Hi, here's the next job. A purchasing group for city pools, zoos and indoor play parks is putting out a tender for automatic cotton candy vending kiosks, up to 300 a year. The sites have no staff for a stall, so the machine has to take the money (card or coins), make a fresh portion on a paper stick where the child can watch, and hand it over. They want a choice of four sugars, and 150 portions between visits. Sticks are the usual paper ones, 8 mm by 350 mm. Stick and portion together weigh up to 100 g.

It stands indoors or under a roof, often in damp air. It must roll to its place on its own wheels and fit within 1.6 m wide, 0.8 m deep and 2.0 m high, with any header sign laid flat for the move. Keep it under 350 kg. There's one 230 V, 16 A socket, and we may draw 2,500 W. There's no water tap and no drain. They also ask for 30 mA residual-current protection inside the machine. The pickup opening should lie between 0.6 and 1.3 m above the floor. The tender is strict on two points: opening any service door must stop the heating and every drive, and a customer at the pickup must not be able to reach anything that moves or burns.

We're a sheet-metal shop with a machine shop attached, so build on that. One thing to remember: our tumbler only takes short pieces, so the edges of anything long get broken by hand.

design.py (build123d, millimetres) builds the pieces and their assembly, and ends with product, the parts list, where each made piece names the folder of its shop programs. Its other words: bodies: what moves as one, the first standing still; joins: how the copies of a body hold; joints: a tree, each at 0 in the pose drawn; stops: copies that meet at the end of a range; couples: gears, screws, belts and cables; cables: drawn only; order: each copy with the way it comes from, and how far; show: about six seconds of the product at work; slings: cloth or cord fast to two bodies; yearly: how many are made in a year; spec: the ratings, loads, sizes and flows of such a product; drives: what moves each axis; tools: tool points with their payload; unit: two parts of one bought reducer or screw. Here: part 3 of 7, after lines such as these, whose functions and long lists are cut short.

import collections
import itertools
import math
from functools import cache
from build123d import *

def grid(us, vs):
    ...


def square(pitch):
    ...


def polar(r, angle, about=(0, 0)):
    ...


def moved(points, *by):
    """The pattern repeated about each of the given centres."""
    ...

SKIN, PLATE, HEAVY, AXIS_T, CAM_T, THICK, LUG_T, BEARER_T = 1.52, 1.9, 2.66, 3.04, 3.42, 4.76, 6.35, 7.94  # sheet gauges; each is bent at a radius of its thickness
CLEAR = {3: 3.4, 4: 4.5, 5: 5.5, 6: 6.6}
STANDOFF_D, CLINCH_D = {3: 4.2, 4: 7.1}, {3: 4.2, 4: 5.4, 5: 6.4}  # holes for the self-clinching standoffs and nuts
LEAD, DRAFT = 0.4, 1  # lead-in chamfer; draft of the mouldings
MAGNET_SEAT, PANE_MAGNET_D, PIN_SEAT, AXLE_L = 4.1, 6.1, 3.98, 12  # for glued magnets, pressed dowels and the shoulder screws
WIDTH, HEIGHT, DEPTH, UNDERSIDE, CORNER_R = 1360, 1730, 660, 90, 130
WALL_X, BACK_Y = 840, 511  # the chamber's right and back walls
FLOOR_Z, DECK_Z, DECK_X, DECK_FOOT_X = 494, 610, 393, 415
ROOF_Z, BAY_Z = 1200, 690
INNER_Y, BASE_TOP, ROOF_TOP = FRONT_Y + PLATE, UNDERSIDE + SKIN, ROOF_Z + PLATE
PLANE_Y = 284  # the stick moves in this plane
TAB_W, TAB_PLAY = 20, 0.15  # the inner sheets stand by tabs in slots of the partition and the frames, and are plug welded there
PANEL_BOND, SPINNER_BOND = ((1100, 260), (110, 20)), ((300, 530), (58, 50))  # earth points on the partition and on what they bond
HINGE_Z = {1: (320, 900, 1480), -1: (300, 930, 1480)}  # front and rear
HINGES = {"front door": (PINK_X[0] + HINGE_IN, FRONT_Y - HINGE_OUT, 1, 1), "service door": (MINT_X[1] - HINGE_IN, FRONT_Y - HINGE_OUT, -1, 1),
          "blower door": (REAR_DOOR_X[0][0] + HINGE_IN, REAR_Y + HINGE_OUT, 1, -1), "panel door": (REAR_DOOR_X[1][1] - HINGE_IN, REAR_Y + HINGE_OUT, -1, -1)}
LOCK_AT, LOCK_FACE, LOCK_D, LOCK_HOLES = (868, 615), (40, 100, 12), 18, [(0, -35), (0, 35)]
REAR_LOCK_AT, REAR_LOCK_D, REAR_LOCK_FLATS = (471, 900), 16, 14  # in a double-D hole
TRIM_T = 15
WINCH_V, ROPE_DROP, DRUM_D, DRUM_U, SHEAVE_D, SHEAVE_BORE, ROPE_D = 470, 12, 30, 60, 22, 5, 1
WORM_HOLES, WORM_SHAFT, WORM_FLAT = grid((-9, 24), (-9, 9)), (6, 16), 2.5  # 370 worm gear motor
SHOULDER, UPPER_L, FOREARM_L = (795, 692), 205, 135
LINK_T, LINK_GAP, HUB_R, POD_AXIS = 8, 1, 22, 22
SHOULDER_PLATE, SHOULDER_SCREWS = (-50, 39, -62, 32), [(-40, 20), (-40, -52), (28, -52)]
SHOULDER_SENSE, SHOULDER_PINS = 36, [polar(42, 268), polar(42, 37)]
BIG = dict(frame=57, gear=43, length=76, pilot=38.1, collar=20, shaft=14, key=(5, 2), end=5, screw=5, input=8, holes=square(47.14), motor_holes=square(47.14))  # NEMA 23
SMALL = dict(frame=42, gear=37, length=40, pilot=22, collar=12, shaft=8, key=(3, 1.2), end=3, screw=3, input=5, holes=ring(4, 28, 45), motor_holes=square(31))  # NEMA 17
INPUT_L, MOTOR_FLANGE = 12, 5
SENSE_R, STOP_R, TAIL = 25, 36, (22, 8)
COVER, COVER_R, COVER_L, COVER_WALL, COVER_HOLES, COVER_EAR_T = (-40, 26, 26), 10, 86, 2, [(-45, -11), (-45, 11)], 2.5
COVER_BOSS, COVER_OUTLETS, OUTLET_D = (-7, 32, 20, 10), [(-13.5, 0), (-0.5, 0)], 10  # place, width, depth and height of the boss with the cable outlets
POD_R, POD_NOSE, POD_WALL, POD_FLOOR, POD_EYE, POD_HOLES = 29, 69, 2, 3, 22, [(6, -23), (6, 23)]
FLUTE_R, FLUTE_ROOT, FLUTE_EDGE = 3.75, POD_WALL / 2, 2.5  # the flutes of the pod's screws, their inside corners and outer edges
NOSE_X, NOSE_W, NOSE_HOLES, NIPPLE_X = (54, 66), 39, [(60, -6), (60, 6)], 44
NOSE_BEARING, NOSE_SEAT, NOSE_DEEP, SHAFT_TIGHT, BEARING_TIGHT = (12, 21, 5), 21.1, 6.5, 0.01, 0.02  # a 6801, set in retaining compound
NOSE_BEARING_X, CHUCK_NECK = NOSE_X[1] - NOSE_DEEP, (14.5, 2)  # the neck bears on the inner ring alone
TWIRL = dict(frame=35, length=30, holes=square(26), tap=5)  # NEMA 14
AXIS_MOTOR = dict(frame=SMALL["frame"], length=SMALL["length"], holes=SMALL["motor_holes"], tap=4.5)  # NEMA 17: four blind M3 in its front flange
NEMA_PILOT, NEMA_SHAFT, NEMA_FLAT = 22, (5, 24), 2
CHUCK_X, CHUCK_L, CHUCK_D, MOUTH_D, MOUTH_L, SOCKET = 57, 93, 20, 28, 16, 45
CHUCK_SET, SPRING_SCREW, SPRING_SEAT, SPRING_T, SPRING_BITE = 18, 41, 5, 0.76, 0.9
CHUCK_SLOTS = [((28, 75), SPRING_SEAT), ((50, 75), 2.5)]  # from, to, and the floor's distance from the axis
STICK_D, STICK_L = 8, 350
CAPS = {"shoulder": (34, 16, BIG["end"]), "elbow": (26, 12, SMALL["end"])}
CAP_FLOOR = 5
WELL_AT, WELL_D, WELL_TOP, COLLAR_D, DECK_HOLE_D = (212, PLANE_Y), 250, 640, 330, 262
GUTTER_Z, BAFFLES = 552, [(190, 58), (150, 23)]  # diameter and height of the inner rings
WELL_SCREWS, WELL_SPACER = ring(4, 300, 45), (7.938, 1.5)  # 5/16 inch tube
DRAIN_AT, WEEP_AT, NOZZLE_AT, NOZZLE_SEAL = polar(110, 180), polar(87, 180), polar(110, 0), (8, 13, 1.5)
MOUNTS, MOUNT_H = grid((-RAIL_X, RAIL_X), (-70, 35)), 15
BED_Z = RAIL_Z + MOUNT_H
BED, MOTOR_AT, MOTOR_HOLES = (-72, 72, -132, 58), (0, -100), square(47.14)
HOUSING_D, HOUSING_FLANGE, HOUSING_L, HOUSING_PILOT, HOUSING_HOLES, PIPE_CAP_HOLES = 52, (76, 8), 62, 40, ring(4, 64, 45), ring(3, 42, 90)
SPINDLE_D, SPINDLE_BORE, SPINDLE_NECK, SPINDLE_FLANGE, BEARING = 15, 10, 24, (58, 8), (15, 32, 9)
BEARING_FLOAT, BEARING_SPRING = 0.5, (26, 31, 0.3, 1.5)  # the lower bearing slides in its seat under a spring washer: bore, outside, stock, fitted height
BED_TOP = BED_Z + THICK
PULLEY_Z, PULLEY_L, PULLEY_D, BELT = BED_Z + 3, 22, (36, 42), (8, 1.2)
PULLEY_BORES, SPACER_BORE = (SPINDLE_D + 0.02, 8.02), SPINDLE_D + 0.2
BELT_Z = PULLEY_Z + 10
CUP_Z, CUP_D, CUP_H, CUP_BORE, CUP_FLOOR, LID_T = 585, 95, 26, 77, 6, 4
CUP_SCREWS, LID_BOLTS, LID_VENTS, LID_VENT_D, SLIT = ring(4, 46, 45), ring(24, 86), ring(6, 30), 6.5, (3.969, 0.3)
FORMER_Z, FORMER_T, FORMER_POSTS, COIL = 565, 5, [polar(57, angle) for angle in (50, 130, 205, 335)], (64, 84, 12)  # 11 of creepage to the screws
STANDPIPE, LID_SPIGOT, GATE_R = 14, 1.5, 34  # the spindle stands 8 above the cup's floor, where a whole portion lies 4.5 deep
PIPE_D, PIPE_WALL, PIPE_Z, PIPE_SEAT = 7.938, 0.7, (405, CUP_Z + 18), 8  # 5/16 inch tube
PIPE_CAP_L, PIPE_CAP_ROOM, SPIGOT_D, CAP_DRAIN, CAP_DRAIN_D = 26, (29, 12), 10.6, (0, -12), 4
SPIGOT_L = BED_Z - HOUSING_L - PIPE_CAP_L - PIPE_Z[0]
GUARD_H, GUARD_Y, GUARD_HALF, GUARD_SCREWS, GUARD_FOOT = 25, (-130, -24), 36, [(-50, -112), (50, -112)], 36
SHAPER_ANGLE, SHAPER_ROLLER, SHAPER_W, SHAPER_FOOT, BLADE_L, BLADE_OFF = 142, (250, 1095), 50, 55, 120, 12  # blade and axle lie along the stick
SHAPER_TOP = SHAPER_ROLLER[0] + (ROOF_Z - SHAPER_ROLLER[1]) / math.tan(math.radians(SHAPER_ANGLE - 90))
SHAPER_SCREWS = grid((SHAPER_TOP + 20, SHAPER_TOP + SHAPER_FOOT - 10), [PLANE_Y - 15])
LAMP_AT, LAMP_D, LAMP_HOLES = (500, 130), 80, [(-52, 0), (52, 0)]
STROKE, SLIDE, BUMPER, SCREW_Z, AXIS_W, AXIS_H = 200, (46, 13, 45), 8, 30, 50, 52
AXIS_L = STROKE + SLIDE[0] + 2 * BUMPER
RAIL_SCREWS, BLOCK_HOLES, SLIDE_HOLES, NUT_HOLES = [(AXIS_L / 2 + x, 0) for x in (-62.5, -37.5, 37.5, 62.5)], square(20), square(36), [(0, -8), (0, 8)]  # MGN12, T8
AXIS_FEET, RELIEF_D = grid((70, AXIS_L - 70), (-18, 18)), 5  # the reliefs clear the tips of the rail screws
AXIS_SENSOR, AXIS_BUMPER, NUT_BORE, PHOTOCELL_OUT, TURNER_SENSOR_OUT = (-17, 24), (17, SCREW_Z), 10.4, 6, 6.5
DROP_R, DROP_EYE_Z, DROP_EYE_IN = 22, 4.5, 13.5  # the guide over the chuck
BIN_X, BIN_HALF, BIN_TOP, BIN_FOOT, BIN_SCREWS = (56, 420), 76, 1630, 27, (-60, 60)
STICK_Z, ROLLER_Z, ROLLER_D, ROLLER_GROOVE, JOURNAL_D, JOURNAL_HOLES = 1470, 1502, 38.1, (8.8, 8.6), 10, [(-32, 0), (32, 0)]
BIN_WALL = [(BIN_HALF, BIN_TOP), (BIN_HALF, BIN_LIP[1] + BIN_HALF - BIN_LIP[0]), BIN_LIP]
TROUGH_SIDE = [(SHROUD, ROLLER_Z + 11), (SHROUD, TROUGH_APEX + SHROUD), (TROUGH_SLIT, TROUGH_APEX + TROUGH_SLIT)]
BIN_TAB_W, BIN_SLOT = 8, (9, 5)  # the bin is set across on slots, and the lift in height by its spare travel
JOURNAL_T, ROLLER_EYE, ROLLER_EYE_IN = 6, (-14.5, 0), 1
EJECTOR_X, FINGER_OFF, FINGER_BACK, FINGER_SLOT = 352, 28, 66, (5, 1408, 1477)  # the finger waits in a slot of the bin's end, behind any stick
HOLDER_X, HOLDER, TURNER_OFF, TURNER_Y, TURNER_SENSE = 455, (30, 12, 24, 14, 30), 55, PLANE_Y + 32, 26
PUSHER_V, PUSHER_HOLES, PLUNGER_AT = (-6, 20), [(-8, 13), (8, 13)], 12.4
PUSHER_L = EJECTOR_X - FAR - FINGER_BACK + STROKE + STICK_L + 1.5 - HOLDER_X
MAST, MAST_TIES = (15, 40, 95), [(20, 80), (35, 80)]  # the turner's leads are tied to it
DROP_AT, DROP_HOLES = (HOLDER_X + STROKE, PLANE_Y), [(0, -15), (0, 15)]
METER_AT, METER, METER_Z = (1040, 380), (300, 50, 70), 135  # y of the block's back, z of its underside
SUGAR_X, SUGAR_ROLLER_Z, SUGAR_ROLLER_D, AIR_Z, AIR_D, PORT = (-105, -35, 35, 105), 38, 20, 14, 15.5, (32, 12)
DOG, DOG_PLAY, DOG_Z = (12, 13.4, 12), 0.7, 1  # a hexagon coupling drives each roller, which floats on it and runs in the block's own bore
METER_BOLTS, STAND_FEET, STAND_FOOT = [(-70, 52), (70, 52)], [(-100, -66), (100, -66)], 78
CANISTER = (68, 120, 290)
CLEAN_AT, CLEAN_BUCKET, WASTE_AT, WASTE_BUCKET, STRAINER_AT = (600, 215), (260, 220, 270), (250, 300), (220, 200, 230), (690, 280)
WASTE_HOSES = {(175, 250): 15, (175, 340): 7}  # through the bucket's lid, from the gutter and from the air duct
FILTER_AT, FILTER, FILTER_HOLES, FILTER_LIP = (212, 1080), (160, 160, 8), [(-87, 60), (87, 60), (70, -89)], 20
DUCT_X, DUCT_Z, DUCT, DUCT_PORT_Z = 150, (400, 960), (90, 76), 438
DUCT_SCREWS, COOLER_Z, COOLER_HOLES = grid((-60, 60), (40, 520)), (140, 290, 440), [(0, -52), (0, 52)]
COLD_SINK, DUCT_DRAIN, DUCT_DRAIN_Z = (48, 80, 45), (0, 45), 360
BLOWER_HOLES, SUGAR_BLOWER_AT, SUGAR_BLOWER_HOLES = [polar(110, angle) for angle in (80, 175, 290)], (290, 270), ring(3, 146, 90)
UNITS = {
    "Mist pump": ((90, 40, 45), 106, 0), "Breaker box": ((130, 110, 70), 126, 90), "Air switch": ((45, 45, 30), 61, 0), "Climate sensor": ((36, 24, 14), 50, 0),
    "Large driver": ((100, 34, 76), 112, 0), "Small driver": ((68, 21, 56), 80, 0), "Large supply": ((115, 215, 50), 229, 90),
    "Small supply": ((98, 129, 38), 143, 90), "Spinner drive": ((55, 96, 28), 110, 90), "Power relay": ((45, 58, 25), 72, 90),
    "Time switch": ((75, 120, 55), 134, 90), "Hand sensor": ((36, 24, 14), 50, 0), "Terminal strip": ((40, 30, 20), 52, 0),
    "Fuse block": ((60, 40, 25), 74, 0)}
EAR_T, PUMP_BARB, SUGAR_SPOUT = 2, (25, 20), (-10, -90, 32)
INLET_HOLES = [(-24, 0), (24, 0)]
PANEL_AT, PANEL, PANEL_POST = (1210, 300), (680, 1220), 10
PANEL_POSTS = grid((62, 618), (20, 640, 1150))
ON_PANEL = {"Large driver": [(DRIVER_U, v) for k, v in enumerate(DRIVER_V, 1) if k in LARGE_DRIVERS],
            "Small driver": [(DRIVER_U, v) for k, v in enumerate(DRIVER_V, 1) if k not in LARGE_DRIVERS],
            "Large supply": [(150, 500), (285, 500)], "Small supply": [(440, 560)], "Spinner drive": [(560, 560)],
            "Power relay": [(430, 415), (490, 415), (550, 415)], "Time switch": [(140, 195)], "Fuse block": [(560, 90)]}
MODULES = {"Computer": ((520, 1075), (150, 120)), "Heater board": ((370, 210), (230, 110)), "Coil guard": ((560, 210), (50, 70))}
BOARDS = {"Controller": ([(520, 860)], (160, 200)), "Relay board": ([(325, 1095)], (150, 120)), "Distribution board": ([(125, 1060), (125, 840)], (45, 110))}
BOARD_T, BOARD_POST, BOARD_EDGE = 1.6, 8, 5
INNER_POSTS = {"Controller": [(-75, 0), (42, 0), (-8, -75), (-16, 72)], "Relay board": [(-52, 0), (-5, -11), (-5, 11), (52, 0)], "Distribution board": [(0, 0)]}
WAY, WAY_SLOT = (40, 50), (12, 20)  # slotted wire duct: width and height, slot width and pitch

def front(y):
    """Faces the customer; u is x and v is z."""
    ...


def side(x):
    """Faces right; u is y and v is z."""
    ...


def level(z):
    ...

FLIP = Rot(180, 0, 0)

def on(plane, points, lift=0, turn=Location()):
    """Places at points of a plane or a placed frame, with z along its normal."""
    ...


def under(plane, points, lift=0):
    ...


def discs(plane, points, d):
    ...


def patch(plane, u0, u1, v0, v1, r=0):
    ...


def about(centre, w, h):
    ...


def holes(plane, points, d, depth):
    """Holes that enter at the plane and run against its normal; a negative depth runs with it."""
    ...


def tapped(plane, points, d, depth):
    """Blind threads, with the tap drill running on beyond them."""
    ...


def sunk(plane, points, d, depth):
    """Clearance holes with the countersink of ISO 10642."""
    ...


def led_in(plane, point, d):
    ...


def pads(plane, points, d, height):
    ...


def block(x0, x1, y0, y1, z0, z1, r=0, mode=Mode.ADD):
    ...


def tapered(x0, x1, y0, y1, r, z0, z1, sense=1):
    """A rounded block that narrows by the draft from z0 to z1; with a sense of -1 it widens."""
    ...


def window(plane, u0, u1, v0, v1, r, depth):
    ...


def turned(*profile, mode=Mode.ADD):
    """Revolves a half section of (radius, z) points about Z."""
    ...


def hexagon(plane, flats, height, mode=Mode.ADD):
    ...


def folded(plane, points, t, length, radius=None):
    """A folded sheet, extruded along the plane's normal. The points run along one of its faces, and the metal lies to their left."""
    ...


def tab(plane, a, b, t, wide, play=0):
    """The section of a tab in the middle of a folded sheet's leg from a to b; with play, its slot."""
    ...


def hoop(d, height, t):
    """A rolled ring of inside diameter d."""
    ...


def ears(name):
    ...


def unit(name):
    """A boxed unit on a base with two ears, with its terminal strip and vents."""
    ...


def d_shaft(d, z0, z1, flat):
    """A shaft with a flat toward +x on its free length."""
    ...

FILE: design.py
def make_pinion(size):
    """The gearbox's sun gear and hub, tight on the motor's shaft."""
    with BuildPart() as part:
        pads(level(2.5), [(0, 0)], size["input"] + 9, INPUT_L - 2.5)
        Hole(size["input"] / 2 - 0.015)
    return part.part


def make_shoulder_motor():
    frame, length = BIG["frame"], BIG["length"]
    with BuildPart() as part:
        block(*about((0, 0), frame, frame), -length, 0, 4)
        for corner in square(frame):
            window(level(-MOTOR_FLANGE), *about(corner, 21, 21), 4, length)
        pads(level(0), [(0, 0)], BIG["pilot"], 1.6)
        holes(level(0), BIG["motor_holes"], 5.2, MOTOR_FLANGE)
        holes(level(2), [(0, 0)], 8, length - 2)
        holes(level(-8), [(0, 0)], 0.6 * frame, length - 16)
    return part.part


def gearhead_seat(size, at):
    """A pilot recess behind, countersunk screws in front."""
    holes(level(0), [at], size["pilot"] + 0.05, -2.3)
    holes(level(LINK_T), [at], size["collar"] + 2, LINK_T)
    sunk(level(LINK_T), moved(size["holes"], at), size["screw"], LINK_T)

def keyed_bore(size):
    wide, proud = size["key"]
    holes(level(LINK_T), [(0, 0)], size["shaft"] + 0.02, LINK_T)
    window(level(LINK_T), 0, size["shaft"] / 2 + proud + 0.2, -wide / 2 - 0.01, wide / 2 + 0.01, 0, LINK_T)
    led_in(Plane.XY.rotated((180, 0, 0)), (0, 0), size["shaft"] + 0.02)


def make_shoulder_plate():
    with BuildPart() as part:
        block(*SHOULDER_PLATE, 0, LINK_T, 4)
        gearhead_seat(BIG, (0, 0))
        sunk(level(LINK_T), SHOULDER_SCREWS, 4, LINK_T)
        holes(level(LINK_T), [(-SHOULDER_SENSE, 0)], 5, LINK_T)
        holes(level(LINK_T), SHOULDER_PINS, PIN_SEAT, LINK_T)
    return part.part


def cover_outline(x=0, inset=0):
    return x + COVER[0] + inset, x + COVER[1] - inset, inset - COVER[2], COVER[2] - inset, COVER_R - inset


def link(length, size, magnet):
    """A flat link with a keyed hub, and the seat of the next joint's gearhead and cover at its tip."""
    with BuildPart() as part:
        with BuildSketch():
            Circle(HUB_R)
            start = length + COVER[0] + COVER_R
            Polygon((0, -HUB_R), (start, -COVER[2]), (start, COVER[2]), (0, HUB_R), align=None)
            add(patch(Plane.XY, *cover_outline(length)))
            if magnet < 0:
                tail, lean = (-TAIL[0], 0), math.degrees(math.acos((HUB_R - TAIL[1]) / TAIL[0]))
                Polygon(polar(HUB_R, 180 - lean), polar(TAIL[1], 180 - lean, tail), polar(TAIL[1], 180 + lean, tail), polar(HUB_R, 180 + lean), align=None)
                with Locations(tail):
                    Circle(TAIL[1])
        extrude(amount=LINK_T)
        keyed_bore(size)
        gearhead_seat(SMALL, (length, 0))
        holes(level(LINK_T), moved(COVER_HOLES, (length, 0)), 3, LINK_T)
        holes(level(LINK_T), [(length - SENSE_R, 0)], 5, LINK_T)
        holes(level(LINK_T), [(length - STOP_R, 0)], PIN_SEAT, LINK_T)
        holes(level(0), [(magnet, 0)], MAGNET_SEAT, -2)
    return part.part


def make_upper_link():
    return link(UPPER_L, BIG, SHOULDER_SENSE)


def make_forearm():
    return link(FOREARM_L, SMALL, -SENSE_R)


def cover_body(inset):
    u, wide, deep, high = COVER_BOSS
    with BuildPart(mode=Mode.PRIVATE) as body:
        add(tapered(*cover_outline(0, inset), 0, inset - COVER_L))
        fillet(body.edges().group_by(Axis.Z)[0], 6 - inset)
        add(tapered(*about((u, 0), wide - 2 * inset, deep - 2 * inset), 6 - inset, inset - COVER_L, inset - COVER_L - high))
        fillet(body.edges().group_by(Axis.Z)[0], 3 - inset)
        fillet(body.faces().filter_by(Plane.XY).sort_by(Axis.Z)[1].inner_wires()[0].edges(), 1 + inset)
    return body.part


def make_motor_cover():
    """It opens at z = 0 against the back of its link, and is screwed there by its ear."""
    (x, y), _ = COVER_HOLES
    with BuildPart() as part:
        add(cover_body(0))
        add(tapered(x - 5, COVER[0] + 10, y - 4.5, 4.5 - y, 4, 0, -COVER_EAR_T))
        add(cover_body(COVER_WALL), mode=Mode.SUBTRACT)
        holes(level(0), COVER_HOLES, CLEAR[3], COVER_EAR_T)
        holes(level(-COVER_L - COVER_BOSS[3]), COVER_OUTLETS, OUTLET_D, -COVER_WALL)
    return part.part


def cap(name):
    d, high, screw = CAPS[name]
    with BuildPart() as part:
        with BuildSketch(Plane.XZ) as half:
            with BuildLine():
                Polyline((CLEAR[screw] / 2, 0), (d / 2, 0), (d / 2, high - 4), (d / 2 - 4, high), (screw, high), (screw, CAP_FLOOR),
                         (CLEAR[screw] / 2, CAP_FLOOR), close=True)
            make_face()
            fillet([v for v in half.vertices() if v.X > d / 4 and v.Y > 0], 3)
        revolve(axis=Axis.Z)
    return part.part


def make_shoulder_cap():
    return cap("shoulder")


def make_elbow_cap():
    return cap("elbow")


def make_wrist_washer():
    return hoop(CLEAR[3], 3, 6.3)


def make_wrist_plate():
    with BuildPart() as part:
        pads(level(0), [(0, 0)], 2 * POD_R, LINK_T)
        block(0, POD_NOSE, -POD_R, POD_R, 0, LINK_T)
        keyed_bore(SMALL)
        holes(level(LINK_T), POD_HOLES, 3, LINK_T)
        holes(level(LINK_T), [(NIPPLE_X, 0)], 8, LINK_T)
        sunk(Plane.XY.rotated((180, 0, 0)), NOSE_HOLES, 3, LINK_T)
        holes(level(0), [(-SENSE_R, 0)], MAGNET_SEAT, -2)
    return part.part


def make_cable_nipple():
    with BuildPart() as part:
        turned((2.5, -7), (3.5, -7), (4, -6.5), (4, -2.5), (3.2, -2.5), (3.2, 0), (8, 0), (8, 9), (6, 12), (2.5, 12))
    return part.part


def make_nose_block():
    """It holds the twirl motor behind and the chuck's bearing in front; z is the stick's axis, and its foot faces -x."""
    thick = NOSE_X[1] - NOSE_X[0]
    with BuildPart() as part:
        block(-POD_AXIS, NOSE_W / 2 - 0.5, -NOSE_W / 2, NOSE_W / 2, 0, thick)
        fillet(part.edges().filter_by(Axis.Z).group_by(Axis.X)[-1], 6)
        holes(level(thick), [(0, 0)], NOSE_BEARING[1] - 3, thick)
        holes(level(thick), [(0, 0)], NOSE_SEAT, NOSE_DEEP)
        led_in(level(thick), (0, 0), NOSE_SEAT)
        holes(level(0), [(0, 0)], NEMA_PILOT + 0.05, -2.3)
        led_in(Plane.XY.rotated((180, 0, 0)), (0, 0), NEMA_PILOT + 0.05)
        holes(level(thick), TWIRL["holes"], CLEAR[3], thick)
        holes(level(thick), TWIRL["holes"], 6, 3.5)
        tapped(side(-POD_AXIS), [(y, x - NOSE_X[0]) for x, y in NOSE_HOLES], 3, -5)
    return part.part


def pod_body(inset):
    """A half dome behind, a barrel roof, and a flat nose."""
    slope = math.tan(math.radians(DRAFT))
    foot, nose = POD_R - inset, POD_NOSE - inset
    r = (foot - POD_AXIS * slope) * math.cos(math.radians(DRAFT))
    with BuildPart(mode=Mode.PRIVATE) as body:
        with BuildSketch(Plane.YZ, mode=Mode.PRIVATE) as half:
            with BuildLine():
                Polyline((0, POD_AXIS + r), (0, 0), (foot, 0), polar(r, DRAFT, (0, POD_AXIS)))
                RadiusArc(polar(r, DRAFT, (0, POD_AXIS)), (0, POD_AXIS + r), -r)
            make_face()
        revolve(half.sketch, Axis.Z, 180)
        extrude(half.sketch + mirror(half.sketch, Plane.XZ, mode=Mode.PRIVATE), nose + 1, dir=(1, 0, 0))
        split(bisect_by=Plane((nose, 0, 0), z_dir=(1, 0, slope)), keep=Keep.BOTTOM)
        fillet([e for e in body.faces().sort_by(Axis.X)[-1].edges() if e.center().Z > 1], 3 - inset)
    return body.part


def pod_flute(x, y, inset):
    """Outside it ends on the screw's seat; the wall behind it runs down to the rim."""
    r = FLUTE_R + inset
    with BuildPart(mode=Mode.PRIVATE) as flute:
        add(tapered(x - r, x + r, *sorted((y - math.copysign(r, y), 2 * y)), r - 0.25, 0 if inset else POD_FLOOR, POD_AXIS + POD_R, -1))
        if not inset:
            fillet(flute.edges().group_by(Axis.Z)[0], FLUTE_ROOT)
    return flute.part


def fluted_pod(inset, blend):
    with BuildPart(mode=Mode.PRIVATE) as body:
        add(pod_body(inset))
        add([pod_flute(x, y, inset) for x, y in POD_HOLES], mode=Mode.SUBTRACT)
        fillet([edge for edge in body.edges(Select.NEW) if edge.center().Z > 1], blend)
    return body.part


def make_pod():
    """z = 0 lies on the wrist plate; its two screws sit in flutes, and its eye passes the chuck's bearing."""
    with BuildPart() as part:
        add(fluted_pod(0, FLUTE_EDGE))
        add(fluted_pod(POD_WALL, FLUTE_ROOT), mode=Mode.SUBTRACT)
        holes(level(0), POD_HOLES, CLEAR[3], -POD_FLOOR)
        holes(side(POD_NOSE), [(0, POD_AXIS)], POD_EYE, 2 * POD_WALL)
    return part.part


def make_chuck():
    mouth, bore, seat = CHUCK_L - MOUTH_L, STICK_D / 2 + 0.1, (NOSE_BEARING[0] + SHAFT_TIGHT) / 2
    shoulder, neck = NOSE_BEARING_X + NOSE_BEARING[2] - CHUCK_X, CHUCK_NECK[0] / 2
    body = shoulder + CHUCK_NECK[1]
    with BuildPart() as part:
        turned((NEMA_SHAFT[0] / 2, 0), (seat - LEAD, 0), (seat, LEAD), (seat, shoulder), (neck, shoulder), (neck, body), (CHUCK_D / 2, body),
               (CHUCK_D / 2, mouth), (MOUTH_D / 2, mouth), (MOUTH_D / 2, CHUCK_L), (MOUTH_D / 2 - 1.5, CHUCK_L), (bore, mouth + 2), (bore, CHUCK_L - SOCKET),
               (0, CHUCK_L - SOCKET), (0, 24), (NEMA_SHAFT[0] / 2, 24))
        for span, floor in CHUCK_SLOTS:
            window(side(CHUCK_D / 2), -3.5, 3.5, *span, 2, CHUCK_D / 2 - floor)
        holes(side(-CHUCK_D / 2), [(0, CHUCK_SET)], 3, -CHUCK_D / 2)
        tapped(side(SPRING_SEAT), [(0, SPRING_SCREW)], 3, 7)
    return part.part


def make_chuck_spring():
    """A leaf that is drawn into the stick it grips: 11 N at 370 MPa, which holds 6.5 N along the stick and 26 N mm about it."""
    with BuildPart() as part:
        folded(front(3.25), [(SPRING_SEAT + 1.5, 72), (STICK_D / 2 - SPRING_BITE, 64), (SPRING_SEAT, 52), (SPRING_SEAT, SPRING_SCREW - 5)], SPRING_T, 6.5, 3.5)
        holes(side(SPRING_SEAT + SPRING_T), [(0, SPRING_SCREW)], 3.2, SPRING_T)
    return part.part


# ---------------------------------------------------------------- well and spinner, about the head's axis
def make_well_flange():
    with BuildPart() as part:
        add(hoop(WELL_D, SKIN, (COLLAR_D - WELL_D) / 2))
        holes(level(SKIN), WELL_SCREWS, 5, SKIN)
    return part.part


def make_well_collar():
    return hoop(COLLAR_D - 4 * SKIN, WELL_TOP - SKIN - DECK_Z, SKIN)


def make_well_spacer():
    d, wall = WELL_SPACER
    return hoop(d - 2 * wall, WELL_TOP - SKIN - DECK_Z, wall)


def make_well_liner():
    return hoop(WELL_D, WELL_TOP - SKIN - GUTTER_Z, SKIN)


def make_gutter():
    with BuildPart() as part:
        add(hoop(BAFFLES[1][0], SKIN, (WELL_D - BAFFLES[1][0]) / 2 + 2 * SKIN))
        holes(level(SKIN), [DRAIN_AT], 12, SKIN)
        holes(level(SKIN), [WEEP_AT], 8, SKIN)  # drains the room inside the inner ring to the same funnel
        holes(level(SKIN), [NOZZLE_AT], 8.4, SKIN)
    return part.part


def make_inner_ring():
    return hoop(*BAFFLES[0], SKIN)


def make_gutter_lip():
    return hoop(*BAFFLES[1], SKIN)


def make_nozzle():
    with BuildPart() as part:
        turned((1, -16), (2.5, -16), (2.5, -9), (4, -9), (4, 0), (6.5, 0), (6.5, 6), (4, 6), (4, 58), (2, 62), (1, 62))
    return part.part


def make_funnel():
    with BuildPart() as part:
        turned((5.2, -24), (6, -24), (6, -1), (7, 0), (32, 28), (32, 33), (31.2, 33), (31.2, 28.3), (5.2, -0.6))
    return part.part


def make_mount():
    with BuildPart() as part:
        turned((0, -12), (3, -12), (3, 0), (10, 0), (10, MOUNT_H), (3, MOUNT_H), (3, MOUNT_H + 14), (0, MOUNT_H + 14))
    return part.part


def make_spinner_bed():
    with BuildPart() as part:
        block(*BED, 0, THICK, 8)
        top = level(THICK)
        holes(top, [(0, 0)], HOUSING_PILOT + 0.3, THICK)
        holes(top, [MOTOR_AT], 38.4, THICK)
        holes(top, MOUNTS, CLEAR[6], THICK)
        holes(top, [*FORMER_POSTS, *GUARD_SCREWS, SPINNER_BOND[1]], 4, THICK)
        sunk(top, HOUSING_HOLES + moved(MOTOR_HOLES, MOTOR_AT), 4, THICK)
    return part.part


def make_spindle_housing():
    """It hangs under the bed at z = 0; one 6002 is pressed in its top, and one slides in its lower end."""
    (flange_d, flange_t), seat, wide = HOUSING_FLANGE, (BEARING[1] - BEARING_TIGHT) / 2, BEARING[2]
    slip, shoulder = (BEARING[1] + BEARING_TIGHT) / 2, BEARING_FLOAT + wide + BEARING_SPRING[3] - HOUSING_L
    with BuildPart() as part:
        turned((seat + LEAD, 3), (HOUSING_PILOT / 2 - LEAD, 3), (HOUSING_PILOT / 2, 3 - LEAD), (HOUSING_PILOT / 2, 0), (flange_d / 2, 0),
               (flange_d / 2, -flange_t), (HOUSING_D / 2, -flange_t), (HOUSING_D / 2, -HOUSING_L), (slip + LEAD, -HOUSING_L), (slip, LEAD - HOUSING_L),
               (slip, shoulder), (seat - 2, shoulder), (seat - 2, 3 - wide), (seat, 3 - wide), (seat, 3 - LEAD))
        holes(level(0), HOUSING_HOLES, 4, flange_t)
        tapped(level(-HOUSING_L), PIPE_CAP_HOLES, 3, -10)
    return part.part


def make_bearing_spacer():
    return hoop(SPACER_BORE, HOUSING_L + 3 - BEARING_FLOAT - 2 * BEARING[2], 1.9)


def make_bearing_spring():
    bore, outside, t, high = BEARING_SPRING
    with BuildPart() as part:
        r, crest = outside / 2, high + 0.2
        folded(front(r), [(-r - 1, 0), (3 - r, 0), (-3, crest - t), (3, crest - t), (r - 3, 0), (r + 1, 0)], t, outside, 3)
        add(hoop(bore, crest, (outside - bore) / 2), mode=Mode.INTERSECT)
    return part.part


SPINDLE_END = BED_Z - HOUSING_L - 9


def make_spindle():
    """Hollow, for the sugar pipe; its end has the M15 x 1 thread of the lock nut."""
    (flange_d, flange_t), r, shoulder, top = SPINDLE_FLANGE, SPINDLE_D / 2, PULLEY_Z + PULLEY_L, CUP_Z + STANDPIPE
    with BuildPart() as part:
        turned((SPINDLE_BORE / 2, SPINDLE_END), (r - 0.7, SPINDLE_END), (r, SPINDLE_END + 0.7), (r, shoulder), (SPINDLE_NECK / 2, shoulder),
               (SPINDLE_NECK / 2, CUP_Z - flange_t), (flange_d / 2, CUP_Z - flange_t), (flange_d / 2, CUP_Z), (9, CUP_Z), (9, top - LEAD),
               (9 - LEAD, top), (SPINDLE_BORE / 2, top))
        holes(level(CUP_Z), CUP_SCREWS, 4, flange_t)
        window(side(r), -r, r, shoulder - 8, shoulder - 1, 0, 0.7)
    return part.part


def make_lock_nut():
    with BuildPart() as part:
        turned((SPINDLE_D / 2, 0), (10, 0), (12.5, -1.5), (12.5, -5), (SPINDLE_D / 2, -5))
        with PolarLocations(12.5, 4):
            Box(4, 4, 12, mode=Mode.SUBTRACT)
    return part.part


def pulley(d, bore, start):
    """A flanged flat-belt pulley with a set screw in the hub above; z = 0 is the belt's lower edge."""
    r, wide, top = d / 2, BELT[0] + 0.5, PULLEY_Z + PULLEY_L - BELT_Z + BELT[0] / 2
    with BuildPart() as part:
        turned((bore / 2 + LEAD, start), (10, start), (10, -2), (r + 2, -2), (r + 2, -0.5), (r, -0.5), (r, wide), (r + 2, wide), (r + 2, wide + 1.5),
               (13, wide + 1.5), (13, top), (bore / 2 + LEAD, top), (bore / 2, top - LEAD), (bore / 2, start + LEAD))
        holes(side(13), [(0, top - 3.5)], 4, 13)
    return part.part


def make_spindle_pulley():
    return pulley(PULLEY_D[0], PULLEY_BORES[0], PULLEY_Z - BELT_Z + BELT[0] / 2)


def make_motor_pulley():
    return pulley(PULLEY_D[1], PULLEY_BORES[1], -3)


def make_belt():
    with BuildPart() as part:
        for grow, mode in ((BELT[1], Mode.ADD), (0, Mode.SUBTRACT)):
            a, b = (d / 2 + grow for d in PULLEY_D)
            lean = math.degrees(math.asin((b - a) / -MOTOR_AT[1]))
            with BuildSketch():
                with BuildLine():
                    ThreePointArc(polar(a, lean), (0, a), polar(a, 180 - lean))
                    Line(polar(a, 180 - lean), polar(b, 180 - lean, MOTOR_AT))
                    ThreePointArc(polar(b, 180 - lean, MOTOR_AT), polar(b, 270, MOTOR_AT), polar(b, lean, MOTOR_AT))
                    Line(polar(b, lean, MOTOR_AT), polar(a, lean))
                make_face()
            extrude(amount=BELT[0], dir=(0, 0, 1), mode=mode)
    return part.part


def make_spinner_motor():
    with BuildPart() as part:
        block(*about((0, 0), 57, 57), -9, 0, 4)
        pads(level(-9), [(0, 0)], 56, -66)
        pads(level(0), [(0, 0)], 38.1, 1.6)
        holes(level(0), MOTOR_HOLES, 4, 9)
        holes(level(1.6), [(0, 0)], 8, 72)
        holes(level(-12), [(0, 0)], 30, 50)
    return part.part


def make_spinner_rotor():
    with BuildPart() as part:
        add(d_shaft(8, -70, PULLEY_Z + PULLEY_L - BED_Z, 3.5))
        pads(level(-12.5), [(0, 0)], 29.4, -49)
    return part.part


def make_belt_guard():
    """It reaches in under the coil's former, so that what drips off that misses the belt."""
    with BuildPart() as part:
        half, end = GUARD_HALF, GUARD_SCREWS[1][0] + 10
        folded(front(GUARD_Y[1]), [(-end, 0), (-half, 0), (-half, GUARD_H - SKIN), (half, GUARD_H - SKIN), (half, 0), (end, 0)], SKIN, GUARD_Y[1] - GUARD_Y[0])
        block(-end, end, GUARD_Y[0] + GUARD_FOOT, GUARD_Y[1], 0, 3 * SKIN, mode=Mode.SUBTRACT)
        holes(level(SKIN), GUARD_SCREWS, CLEAR[4], SKIN)
    return part.part


def make_former_post():
    with BuildPart() as part:
        hexagon(level(0), 7, FORMER_Z - BED_TOP)
        pads(level(0), [(0, 0)], 4, -4.5)
        holes(level(FORMER_Z - BED_TOP), [(0, 0)], 4, 8)
    return part.part


def make_coil_former():
    with BuildPart() as part:
        pads(level(0), [(0, 0)], 126, FORMER_T)
        holes(level(FORMER_T), [(0, 0)], SPINDLE_NECK + 6, FORMER_T)
        holes(level(FORMER_T), FORMER_POSTS, CLEAR[4], FORMER_T)
    return part.part


def make_coil():
    with BuildPart() as part:
        add(hoop(COIL[0], COIL[2], (COIL[1] - COIL[0]) / 2))
        fillet(part.edges().filter_by(GeomType.CIRCLE).group_by(Axis.Z)[-1], 2)
    return part.part


def make_head_cup():
    """Molten sugar leaves through the shallow slits in its rim."""
    with BuildPart() as part:
        turned((9.02 + LEAD, 0), (CUP_D / 2, 0), (CUP_D / 2, CUP_H), (CUP_BORE / 2, CUP_H), (CUP_BORE / 2, CUP_FLOOR), (9.02, CUP_FLOOR), (9.02, LEAD))
        holes(level(CUP_FLOOR), CUP_SCREWS, CLEAR[4], CUP_FLOOR)
        tapped(level(CUP_H), LID_BOLTS, 3, 7)
        with Locations((0, 0, CUP_H)):
            with PolarLocations((CUP_D + CUP_BORE) / 4, len(LID_BOLTS), 180 / len(LID_BOLTS)):
                Box(CUP_D - CUP_BORE, SLIT[0], 2 * SLIT[1], mode=Mode.SUBTRACT)
    return part.part


def make_head_lid(gated=True):
    """Its spigot centres it in the cup, and has a gate in front of every slit."""
    spigot, count = CUP_BORE / 2 - 0.05, len(LID_BOLTS)
    with BuildPart() as part:
        turned((0, -LID_SPIGOT), (spigot - LEAD, -LID_SPIGOT), (spigot, LEAD - LID_SPIGOT), (spigot, 0), (CUP_D / 2, 0), (CUP_D / 2, LID_T - LEAD),
               (CUP_D / 2 - LEAD, LID_T), (0, LID_T))
        holes(level(LID_T), LID_BOLTS, CLEAR[3], LID_T)
        holes(level(LID_T), LID_VENTS, LID_VENT_D, LID_T + LID_SPIGOT)
        if gated:
            with BuildSketch():
                with PolarLocations(CUP_BORE / 2, count, 180 / count):
                    SlotCenterToCenter(CUP_BORE - 2 * GATE_R, SLIT[0])
            extrude(amount=-LID_SPIGOT, mode=Mode.SUBTRACT)
    return part.part


def make_pipe_cap():
    """It shuts the housing's lower end and holds the sugar pipe; its spigot takes the hose of 10 mm bore, and its room is drained."""
    with BuildPart() as part:
        pads(level(0), [(0, 0)], HOUSING_D, -PIPE_CAP_L)
        pads(level(-PIPE_CAP_L), [(0, 0)], SPIGOT_D, -SPIGOT_L)
        chamfer(part.edges().group_by(Axis.Z)[0], LEAD)
        holes(level(0), [(0, 0)], *PIPE_CAP_ROOM)
        holes(level(0), [(0, 0)], PIPE_SEAT, PIPE_CAP_L + SPIGOT_L)
        holes(level(0), PIPE_CAP_HOLES, CLEAR[3], PIPE_CAP_L)
        holes(level(0), [CAP_DRAIN], CAP_DRAIN_D, PIPE_CAP_L)
    return part.part


def make_sugar_pipe():
    return hoop(PIPE_D - 2 * PIPE_WALL, PIPE_Z[1] - PIPE_Z[0], PIPE_WALL)


SHAPER_LEG = Plane((SHAPER_ROLLER[0], PLANE_Y, SHAPER_ROLLER[1]), x_dir=(0, 1, 0), z_dir=Vector(-1, 0, 0).rotate(Axis.Y, -SHAPER_ANGLE))


def make_shaper_blade():
    """A foot under the roof, a leg square to the stick that carries the roller, and a blade along the stick; the floss meets none of them broadside."""
    heel = polar(-BLADE_OFF, SHAPER_ANGLE - 90, SHAPER_ROLLER)
    with BuildPart() as part:
        folded(front(PLANE_Y + SHAPER_W / 2), [(SHAPER_TOP + SHAPER_FOOT, ROOF_Z), (SHAPER_TOP, ROOF_Z), heel, polar(BLADE_L, SHAPER_ANGLE, heel)], PLATE, SHAPER_W)
        holes(level(ROOF_Z), SHAPER_SCREWS, CLEAR[4], PLATE)
        holes(SHAPER_LEG, [(0, 0)], 4, -PLATE)
    return part.part


def make_shaper_roller():
    bore = SHEAVE_BORE / 2 + 0.05
    with BuildPart() as part:
        turned((bore, 0.2), (8, 0.2), (8, 2), (17, 2), (24, 9), (24, 11), (17, 18), (5, 18), (5, AXLE_L - 0.2), (bore, AXLE_L - 0.2))
    return part.part


def make_lamp():
    with BuildPart() as part:
        turned((0, -PLATE - 3), (LAMP_D / 2 - 4, -PLATE - 3), (LAMP_D / 2 - 0.5, -PLATE), (LAMP_D / 2 - 0.5, 0), (LAMP_D / 2 + 3, 0), (LAMP_D / 2 + 3, 18),
               (0, 18))
        block(-60, 60, -8, 8, 0, EAR_T)
        holes(level(EAR_T), LAMP_HOLES, CLEAR[4], EAR_T)
    return part.part


# ---------------------------------------------------------------- stick feeder: three like axes, x along the stroke and z up from the bed
def make_axis_bed():
    with BuildPart() as part:
        folded(front(AXIS_W / 2), [(-AXIS_T, AXIS_H), (-AXIS_T, -AXIS_T), (AXIS_L + AXIS_T, -AXIS_T), (AXIS_L + AXIS_T, AXIS_H)], AXIS_T, AXIS_W)
        holes(level(0), RAIL_SCREWS, 3, AXIS_T)
        holes(level(0), AXIS_FEET + moved(SLIDE_HOLES, (AXIS_L / 2, 0)), CLEAR[4], AXIS_T)
        holes(side(0), [(0, SCREW_Z)], NEMA_PILOT + 0.3, AXIS_T)
        holes(side(0), moved(AXIS_MOTOR["holes"], (0, SCREW_Z)), CLEAR[3], AXIS_T)
        holes(side(AXIS_L + AXIS_T), [(0, SCREW_Z)], 10, AXIS_T)
        holes(side(AXIS_L + AXIS_T), [AXIS_SENSOR], 5, AXIS_T)
    return part.part


def make_linear_rail():
    with BuildPart() as part:
        block(AXIS_L / 2 - 125, AXIS_L / 2 + 125, -6, 6, 0, 8)
        holes(level(8), RAIL_SCREWS, 3.5, 8)
        holes(level(8), RAIL_SCREWS, 6, 4.5)
    return part.part


def make_rail_block():
    with BuildPart() as part:
        block(-22.7, 22.7, -13.5, 13.5, 3, SLIDE[1])
        block(-23, 23, -6, 6, 0, 8.5, mode=Mode.SUBTRACT)
        holes(level(SLIDE[1]), BLOCK_HOLES, 3, 4)
    return part.part


def make_slide():
    size, low, top = SLIDE
    with BuildPart() as part:
        block(*about((0, 0), size, size), low, top)
        holes(level(top), BLOCK_HOLES, CLEAR[3], top - low)
        holes(level(top), BLOCK_HOLES, 6, top - low - 8.5)
        tapped(level(top), SLIDE_HOLES, 4, 9)
        holes(side(size / 2), [(0, SCREW_Z)], NUT_BORE, size)
        tapped(side(-size / 2), moved(NUT_HOLES, (0, SCREW_Z)), 3, -8)
    return part.part


def make_lead_nut():
    with BuildPart() as part:
        turned((4, 3.5), (11, 3.5), (11, 0), (5.1, 0), (5.1, -10), (4, -10))
        holes(level(3.5), NUT_HOLES, 3.5, 3.5)
    return part.part


def make_screw_bush():
    with BuildPart() as part:
        turned((4.03, 1), (7.5, 1), (7.5, 0), (5.015, 0), (5.015, -5), (4.03, -5))
    return part.part


def bin_cheek(way):
    """An end of the bin with its foot; x = 0 is its inner face."""
    with BuildPart() as part:
        points = [(way * BIN_FOOT, ROOF_TOP), (0, ROOF_TOP), (0, BIN_TOP)]
        folded(front(BIN_HALF + 5), points[::-way], PLATE, 2 * BIN_HALF + 10)
        with BuildSketch(level(ROOF_TOP)):
            with Locations(*grid([way * (BIN_FOOT - 10)], BIN_SCREWS)):
                SlotOverall(*BIN_SLOT, rotation=90)
        extrude(amount=PLATE, mode=Mode.SUBTRACT)
        face = side(max(way, 0) * PLATE)
        for a, b in (BIN_WALL[:2], BIN_WALL[1:], TROUGH_SIDE[1:]):
            for leg in ((a, b), ((-b[0], b[1]), (-a[0], a[1]))):
                extrude(tab(face, *leg, SKIN, BIN_TAB_W, TAB_PLAY), -PLATE, mode=Mode.SUBTRACT)
        if way < 0:
            holes(face, [(0, ROLLER_Z)], 9, PLATE)
            holes(face, [(v, ROLLER_Z + u) for u, v in WORM_HOLES], CLEAR[3], PLATE)
            window(face, -FINGER_SLOT[0] / 2, FINGER_SLOT[0] / 2, *FINGER_SLOT[1:], 2, PLATE)
        else:
            holes(face, [(0, ROLLER_Z)], ROLLER_D + 2, PLATE)
            holes(face, [(0, STICK_Z)], 12, PLATE)
            holes(face, moved(JOURNAL_HOLES, (0, ROLLER_Z)), CLEAR[4], PLATE)
    return part.part


def make_motor_cheek():
    return bin_cheek(-1)


def make_outlet_cheek():
    return bin_cheek(1)


def bin_sheet(points, *legs):
    """It runs between the cheeks, with a tab at both ends of these legs."""
    long = BIN_X[1] - BIN_X[0]
    with BuildPart() as part:
        folded(side(-long / 2), points, SKIN, long)
        for leg in legs:
            extrude(tab(side(0), *leg, SKIN, BIN_TAB_W), long / 2 + PLATE, both=True)
    return part.part


def make_bin_wall():
    return bin_sheet(BIN_WALL, BIN_WALL[:2], BIN_WALL[1:])


def make_trough_side():
    """The shroud beside the roller, and one side of the trough under it."""
    return bin_sheet(TROUGH_SIDE, TROUGH_SIDE[1:])


ROLLER_L = BIN_X[1] - BIN_X[0] - 3.5


def make_stick_roller():
    """Its one groove takes a stick from the bin at each turn."""
    r, bore = ROLLER_D / 2, WORM_SHAFT[0] / 2
    with BuildPart() as part:
        turned((bore, 0), (r, 0), (r, ROLLER_L), (JOURNAL_D / 2, ROLLER_L), (JOURNAL_D / 2, ROLLER_L + 8), (JOURNAL_D / 2 - LEAD, ROLLER_L + 8 + LEAD),
               (0, ROLLER_L + 8 + LEAD), (0, 14), (bore, 14))
        window(side(-r), -ROLLER_GROOVE[0] / 2, ROLLER_GROOVE[0] / 2, -9, ROLLER_L + 9, 3.5, -ROLLER_GROOVE[1])
        holes(side(r), [(0, 6)], 3, r)
        holes(side(r), [(0, 6)], 4, 6)
    return part.part


def make_journal_plate():
    with BuildPart() as part:
        block(-41, 41, -22, 22, 0, JOURNAL_T, 6)
        top = level(JOURNAL_T)
        holes(top, [(0, 0)], JOURNAL_D + 0.2, JOURNAL_T)
        holes(top, JOURNAL_HOLES, CLEAR[4], JOURNAL_T)
        holes(top, [ROLLER_EYE], 5, JOURNAL_T)
    return part.part


def make_ejector_finger():
    """z = 0 lies on the slide; the tip runs in the slit of the trough."""
    tip, half = STICK_Z + 3 - (ROOF_TOP + AXIS_T + SLIDE[2]), SLIDE[0] / 2
    with BuildPart() as part:
        folded(side(-half), [(-half, 0), (FINGER_OFF + HEAVY / 2, 0), (FINGER_OFF + HEAVY / 2, 30)], HEAVY, 2 * half)
        with BuildSketch(front(FINGER_OFF + HEAVY / 2)):
            with BuildLine():
                Polyline((-half, 30), (half, 30), (FINGER_BACK + 6, tip - 30), (FINGER_BACK + 6, tip), (FINGER_BACK, tip), (FINGER_BACK, tip - 16), close=True)
            make_face()
        extrude(amount=HEAVY, dir=(0, -1, 0))
        holes(level(HEAVY), SLIDE_HOLES, CLEAR[4], HEAVY)
    return part.part


LIFT_TOP_Y = BACK_Y - 2 * (AXIS_T + SLIDE[2])


def make_turner_bracket():
    """z = 0 lies on the lift's slide."""
    reach, web = LIFT_TOP_Y - TURNER_Y, -SLIDE[0] / 2 - 2 * HEAVY
    with BuildPart() as part:
        folded(front(TURNER_SENSE + 7), [(-TURNER_OFF - 23, reach), (web, reach), (web, 0), (SLIDE[0] / 2, 0)], HEAVY, TURNER_SENSE + 7 + 25)
        block(web - HEAVY, SLIDE[0], 25, 40, 0, reach - 20, mode=Mode.SUBTRACT)
        block(web, web + HEAVY, 0, MAST[2], *MAST[:2])
        holes(side(web + HEAVY), [(v, z) for z, v in MAST_TIES], 4, HEAVY)
        holes(level(HEAVY), SLIDE_HOLES, CLEAR[4], HEAVY)
        top = level(reach + HEAVY)
        holes(top, [(-TURNER_OFF, 0)], NEMA_PILOT + 0.3, HEAVY)
        holes(top, moved(AXIS_MOTOR["holes"], (-TURNER_OFF, 0)), CLEAR[3], HEAVY)
        holes(top, [(-TURNER_OFF, TURNER_SENSE)], 5, HEAVY)
    return part.part

def make_stick_holder():
    """The stick passes along x. A ball plunger holds it with 1 N of friction, a sixth of the chuck's, so that the holder slips off a chucked stick."""
    long, ahead, behind, below, above = HOLDER
    with BuildPart() as part:
        block(-long / 2, long / 2, -below, above, -behind, ahead)
        holes(side(long / 2), [(0, 0)], STICK_D + 0.5, long)
        with Locations(*under(side(-long / 2), [(0, 0)])):
            Cone(STICK_D / 2 + 0.25, STICK_D / 2 + 2.75, 2.5, align=(Align.CENTER, Align.CENTER, Align.MAX), mode=Mode.SUBTRACT)
        holes(level(-behind), [(0, 0)], NEMA_SHAFT[0], -17)
        holes(front(-below), [(0, -16)], 3, below)
        holes(front(-below), [(0, 0)], 6, below)
        holes(level(-behind), [(0, TURNER_SENSE)], MAGNET_SEAT, -2)
        tapped(level(ahead), PUSHER_HOLES, 4, 7)
    return part.part


def make_stick_pusher():
    """Its heel stands behind the stick's far end, and drives the stick into the chuck as the lift goes down; z = 0 lies on the holder."""
    with BuildPart() as part:
        folded(front(PUSHER_V[1]), [(-HOLDER[0] / 2, 0), (PUSHER_L, 0), (PUSHER_L, -HOLDER[1] - STICK_D)], PLATE, PUSHER_V[1] - PUSHER_V[0])
        holes(level(PLATE), PUSHER_HOLES, CLEAR[4], PLATE)
    return part.part


def make_ball_plunger():
    with BuildPart() as part:
        turned((0, -9), (1.2, -8.6), (1.7, -8), (3, -8), (3, 6), (0, 6))
    return part.part


def make_drop_guide():
    with BuildPart() as part:
        turned((5, 0), (DROP_R, 0), (DROP_R, 12), (10, 12), (5, 7))
        holes(level(12), DROP_HOLES, CLEAR[4], 12)
        holes(side(DROP_R), [(0, DROP_EYE_Z)], 5, DROP_R)
    return part.part


# ---------------------------------------------------------------- sugar, water and air
def make_meter_block():
    """Sugar falls from each port past its roller into the air passage; y = 0 is its back."""
    long, wide, high = METER
    with BuildPart() as part:
        block(-long / 2, long / 2, -wide, 0, 0, high)
        ports = grid(SUGAR_X, [-wide / 2])
        holes(level(high), ports, *PORT)
        holes(level(high), ports, 10, high - AIR_Z)
        holes(front(-wide), grid(SUGAR_X, [SUGAR_ROLLER_Z]), SUGAR_ROLLER_D, wide)
        holes(front(-wide), METER_BOLTS, CLEAR[5], wide)
        holes(side(long / 2), [(-wide / 2, AIR_Z)], AIR_D, long)
        holes(side(long / 2), [(-wide / 2, AIR_Z)], 18, 14)
        holes(side(-long / 2), [(-wide / 2, AIR_Z)], 18, -14)
    return part.part


def make_meter_cover():
    with BuildPart() as part:
        block(-METER[0] / 2, METER[0] / 2, 0, METER[2], 0, THICK, 3)
        holes(level(THICK), METER_BOLTS, CLEAR[5], THICK)
    return part.part


def make_meter_stand():
    """Foot, motor wall and roof in one; z = 0 is the block's underside."""
    low, top = BASE_TOP - METER_Z, METER[2] - 1
    with BuildPart() as part:
        folded(side(-METER[0] / 2), [(-STAND_FOOT, low), (HEAVY, low), (HEAVY, top - HEAVY), (70, top - HEAVY)], HEAVY, METER[0])
        shafts = grid(SUGAR_X, [SUGAR_ROLLER_Z])
        holes(front(0), shafts, 8, HEAVY)
        sunk(front(0), moved([(v, -u) for u, v in WORM_HOLES], *shafts), 3, HEAVY)
        holes(front(0), METER_BOLTS, CLINCH_D[5], HEAVY)
        holes(level(low + HEAVY), STAND_FEET, CLEAR[4], HEAVY)
    return part.part


def make_sugar_roller(socket=True):
    """Two pockets carry a dose from the port to the air passage."""
    r, long = SUGAR_ROLLER_D / 2 - 0.06, METER[1] - 0.5
    with BuildPart() as part:
        turned((0, 0.2), (r, 0.2), (r, long - LEAD), (r - LEAD, long), (0, long))
        holes(side(r), [(0, METER[1] / 2)], 9, 7)
        holes(side(-r), [(0, METER[1] / 2)], 9, -7)
        if socket:
            with BuildSketch() as hollow:
                RegularPolygon((DOG[0] + DOG_PLAY) / 2, 6, major_radius=False, rotation=30)
                fillet(hollow.vertices(), 2)
            extrude(amount=DOG_Z + DOG[2] + 1, mode=Mode.SUBTRACT)
    return part.part


def make_roller_coupling():
    flats, corners, long = DOG
    with BuildPart() as part:
        hexagon(level(0).rotated((0, 0, 30)), flats, long)
        extrude(discs(level(0), [(0, 0)], corners), long, mode=Mode.INTERSECT)
        holes(level(long), [(0, 0)], WORM_SHAFT[0], long)
        holes(side(flats / 2), [(0, long / 2)], 3, flats / 2)
    return part.part


def make_hose_barb():
    with BuildPart() as part:
        turned((4, -11), (9, -11), (9, 0), (11, 0), (11, 6), (5, 6), (5, 26), (4, 26))
    return part.part


def make_hose_clip(d):
    """A single-ear clip, pinched shut."""
    with BuildPart() as part:
        block(0, d / 2 + 2.5, -1.8, 1.8, 0, 5, 0.8)
        pads(level(0), [(0, 0)], d + 0.8, 5)
        holes(level(5), [(0, 0)], d - 0.4, 5)
    return part.part


def make_canister():
    w, deep, high = CANISTER
    with BuildPart() as part:
        block(*about((0, 0), w, deep), 8, high, 14)
        fillet(part.edges().group_by(Axis.Z)[-1], 10)
        block(*about((0, 0), w - 3, deep - 3), 9.5, high - 10, 12.5, Mode.SUBTRACT)
        pads(level(-PORT[1]), [(0, 0)], PORT[0] - 0.2, PORT[1] + 8)
        holes(level(-PORT[1]), [(0, 0)], PORT[0] - 6, -PORT[1] - 10)
        pads(level(high), [(0, -22)], 42, 12)
    return part.part


def bucket(size):
    w, deep, high = size
    with BuildPart() as part:
        block(*about((0, 0), w, deep), 0, high, 30)
        block(*about((0, 0), w - 4, deep - 4), 2, high, 28, Mode.SUBTRACT)
    return part.part


def make_bucket_lid():
    with BuildPart() as part:
        block(*about(WASTE_AT, *WASTE_BUCKET[:2]), 0, 2, 30)
        for place, d in WASTE_HOSES.items():
            holes(level(2), [place], d + 1, 2)
    return part.part


def make_strainer():
    with BuildPart() as part:
        turned((0, 0), (14, 0), (14, 16), (2.5, 22), (2.5, 32), (0, 32))
    return part.part


def filter_surround(thick, top):
    w, h, _ = FILTER
    block(-w / 2 - 14, w / 2 + 14, -h / 2 - 18, top, 0, thick, 6)
    holes(level(thick), FILTER_HOLES, CLEAR[4], thick)


def make_filter_seat():
    """It keeps the mesh from scraping the wall's coat."""
    w, h, _ = FILTER
    with BuildPart() as part:
        filter_surround(PLATE, h / 2 + 18)
        window(level(PLATE), *about((0, 0), w - 20, h - 20), 8, PLATE)
    return part.part


def make_filter_frame():
    """The mesh is dropped in behind its lip, where its weight keeps it."""
    w, h, deep = FILTER
    with BuildPart() as part:
        filter_surround(deep + 4, h / 2)
        window(level(0), -w / 2 - 0.5, w / 2 + 0.5, FILTER_LIP - h / 2, h, 4, -deep - 4)
        window(level(0), -w / 2 - 0.5, w / 2 + 0.5, -h / 2, h, 3.2, -deep - 0.3)
    return part.part


def mesh(w, h, thick):
    with BuildPart() as part:
        block(*about((0, 0), w, h), 0, thick, 5)
        with BuildSketch():
            with GridLocations(w / 7, 0, 6, 1):
                Rectangle(w / 7 - 4, 0.85 * h)
        extrude(amount=thick, mode=Mode.SUBTRACT)
    return part.part


def blower(d, deep, feet, outlet):
    """A scroll that draws through its base; outlet: its box."""
    with BuildPart() as part:
        pads(level(0), [(0, 0)], d, deep)
        block(*outlet, 0, deep)
        pads(level(0), feet, 38, EAR_T)
        holes(level(2), [(0, 0)], d - 4, 4 - deep)
        block(outlet[0] + 2, outlet[1] - 2, outlet[2], outlet[3], 2, deep - 2, mode=Mode.SUBTRACT)
        holes(level(0), [(0, 0)], 0.62 * d, -2)
        pads(level(deep), [(0, 0)], 0.45 * d, 22)
        pads(level(deep - 2), [(0, 0)], 0.7 * d, 12 - deep)
        holes(level(EAR_T), feet, CLEAR[4], EAR_T)
    return part.part


def make_circulation_blower():
    off = FILTER_AT[0] - DUCT_X
    return blower(190, DUCT[1], [(-u, v) for u, v in BLOWER_HOLES], (off - 38, off + 33, DUCT_Z[1] - FILTER_AT[1], 0))


def make_sugar_blower():
    with BuildPart() as part:
        u, v, z = SUGAR_SPOUT
        add(blower(120, 56, SUGAR_BLOWER_HOLES, (u - 18, u + 18, v + 8, 0)))
        block(u - 18, u + 18, v + 6, v + 8, 0, 56)
        pads(front(v + 6), [(u, z)], 10, 16)
        holes(front(v - 10), [(u, z)], 8, 18)
    return part.part


def make_mist_pump():
    with BuildPart() as part:
        add(unit("Mist pump"))
        pads(front(-UNITS["Mist pump"][0][1] / 2), grid((-PUMP_BARB[0], PUMP_BARB[0]), [PUMP_BARB[1]]), 5, 12)
    return part.part


def make_air_duct():
    """A hat section on the partition, closed at its lower end."""
    (wide, deep), long, bend = DUCT, DUCT_Z[1] - DUCT_Z[0], 2 * SKIN
    with BuildPart() as part:
        end = DUCT_SCREWS[-1][0] + 10
        folded(front(long), [(-end, 0), (SKIN - wide / 2, 0), (SKIN - wide / 2, deep - SKIN), (wide / 2 - SKIN, deep - SKIN), (wide / 2 - SKIN, 0), (end, 0)],
               SKIN, long - bend)
        with Locations((0, 0, deep)):
            folded(side(bend - wide / 2), [(2 * bend, deep), (0, deep), (0, 1)], SKIN, wide - 2 * bend)
        holes(level(SKIN), DUCT_SCREWS, 5, SKIN)
        holes(side(-wide / 2), [(v + z, deep / 2) for z in COOLER_Z for _, v in COOLER_HOLES], CLINCH_D[3], -SKIN)
        for z in COOLER_Z:
            window(side(-wide / 2), *about((z, deep / 2), COLD_SINK[1] + 1, COLD_SINK[0] + 1), 0, -SKIN)
        holes(front(0), [DUCT_DRAIN], 7, SKIN)  # for the condensate's hose
    return part.part


def make_cooler():
    """Peltier cooler: cold fins that stand in the duct, base, hot fins and fan."""
    wide, long, deep = COLD_SINK
    with BuildPart() as part:
        block(-32, 32, -58, 58, 0, 3)
        block(*about((0, 0), wide, long), -5, 0)
        with BuildSketch():
            with GridLocations((wide - 1.6) / 6, 0, 7, 1):
                Rectangle(1.6, long)
        extrude(amount=-deep)
        for k in range(9):
            block(-32 + 7.8 * k, -30.4 + 7.8 * k, -45, 45, 3, 26)
        block(-32, 32, -32, 32, 26, 46, 4)
        extrude(discs(level(29), [(0, 0)], 58) - discs(level(29), [(0, 0)], 26), 17, mode=Mode.SUBTRACT)
        holes(level(3), COOLER_HOLES, CLEAR[3], 3)
    return part.part


# ---------------------------------------------------------------- electrics
def board_holes(size):
    return grid(*((BOARD_EDGE - s / 2, s / 2 - BOARD_EDGE) for s in size))


def board_posts(name):
    return board_holes(BOARDS[name][1]) + INNER_POSTS[name]


UNIT_SCREWS = [p for name, places in ON_PANEL.items() for p in moved(ears(name), *places)]
MODULE_SCREWS = [p for at, size in MODULES.values() for p in moved(board_holes(size), at)]
BOARD_SCREWS = [p for name, (places, _) in BOARDS.items() for p in moved(board_posts(name), *places)]


def make_electrical_plate():
    with BuildPart() as part:
        block(0, PANEL[0], 0, PANEL[1], 0, PLATE, 5)
        top = level(PLATE)
        holes(top, PANEL_POSTS, 5.5, PLATE)
        holes(top, UNIT_SCREWS, CLINCH_D[4], PLATE)
        holes(top, MODULE_SCREWS, CLINCH_D[3], PLATE)
        holes(top, PANEL_BOND[1:], 4, PLATE)
        holes(top, BOARD_SCREWS, STANDOFF_D[3], PLATE)
    return part.part


def bare_board(name):
    size = BOARDS[name][1]
    with BuildPart() as part:
        block(*about((0, 0), *size), 0, BOARD_T)
        holes(level(BOARD_T), board_posts(name), 3.2, BOARD_T)
    return part.part


def make_controller():
    return bare_board("Controller")


def make_relay_board():
    return bare_board("Relay board")


def make_distribution_board():
    return bare_board("Distribution board")


def module(name):
    """A bought board on its four spacers, with its largest parts."""
    w, h = size = MODULES[name][1]
    with BuildPart() as part:
        block(*about((0, 0), w, h), 6, 6 + BOARD_T)
        pads(level(0), board_holes(size), 6, 6)
        holes(level(6 + BOARD_T), board_holes(size), 3.2, 6 + BOARD_T)
        top = 6 + BOARD_T
        block(-0.2 * w, 0.1 * w, -0.2 * h, 0.15 * h, top, top + h / 5)
        block(-0.28 * w, 0.28 * w, h / 2 - 14, h / 2, top, top + 14)
        pads(level(top), [(0.27 * w, -0.1 * h)], w / 5, w / 7)
    return part.part


def wire_way(length):
    """Slotted duct with its lid, along x from 0."""
    (wide, high), (slot, pitch) = WAY, WAY_SLOT
    with BuildPart() as part:
        block(0, length, -wide / 2, wide / 2, 0, high)
        block(0, length, 1.5 - wide / 2, wide / 2 - 1.5, 1.5, high - 1.5, mode=Mode.SUBTRACT)
        with BuildSketch(front(wide / 2)):
            with Locations(*[(x, high / 2 + 1) for x in range(pitch, int(length - slot), pitch)]):
                Rectangle(slot, high - 10)
        extrude(amount=wide, mode=Mode.SUBTRACT)
    return part.part


def make_mains_inlet():
    with BuildPart() as part:
        block(-30, 30, -15, 15, 0, 3, 4)
        block(-16, 16, -12, 12, -22, 0, 2)
        window(level(3), -13, 13, -9, 9, 2, 16)
        holes(level(3), INLET_HOLES, CLEAR[3], 3)
    return part.part


# ---------------------------------------------------------------- places
def spun(angle):
    return Rot(0, 0, angle)


SIDEWAYS = Rot(0, 90, 0)  # z onto x
OUTSIDE, INSIDE, GABLE_FACE = front(0), front(SKIN), front(-TRIM_T)
REAR_FACE = Plane((0, DEPTH, 0), x_dir=(-1, 0, 0), z_dir=(0, 1, 0))
BEHIND = Plane((0, BACK_Y + PLATE, 0), x_dir=(-1, 0, 0), z_dir=(0, 1, 0))


def at(plane, point, lift=0):
    return on(plane, [point], lift)[0]


def from_rear(points):
    return [(-x, z) for x, z in points]


def lugs(rise):
    return [
        Plane((x, y, z + rise + LUG_T * (across != deep)), x_dir=(across, 0, 0), z_dir=(0, 0, across * deep)).location for x, y, across, deep in HINGES.values()
        for z in HINGE_Z[deep]]


def corners(x, angles):
    return [at(OUTSIDE, (x, z)) * spun(angle) for z, angle in zip((HEIGHT - CORNER_R, UNDERSIDE + CORNER_R), angles)]


LOCKS = [at(GABLE_FACE, LOCK_AT, LOCK_FACE[2]), at(front(DEPTH + 2), REAR_LOCK_AT) * FLIP]
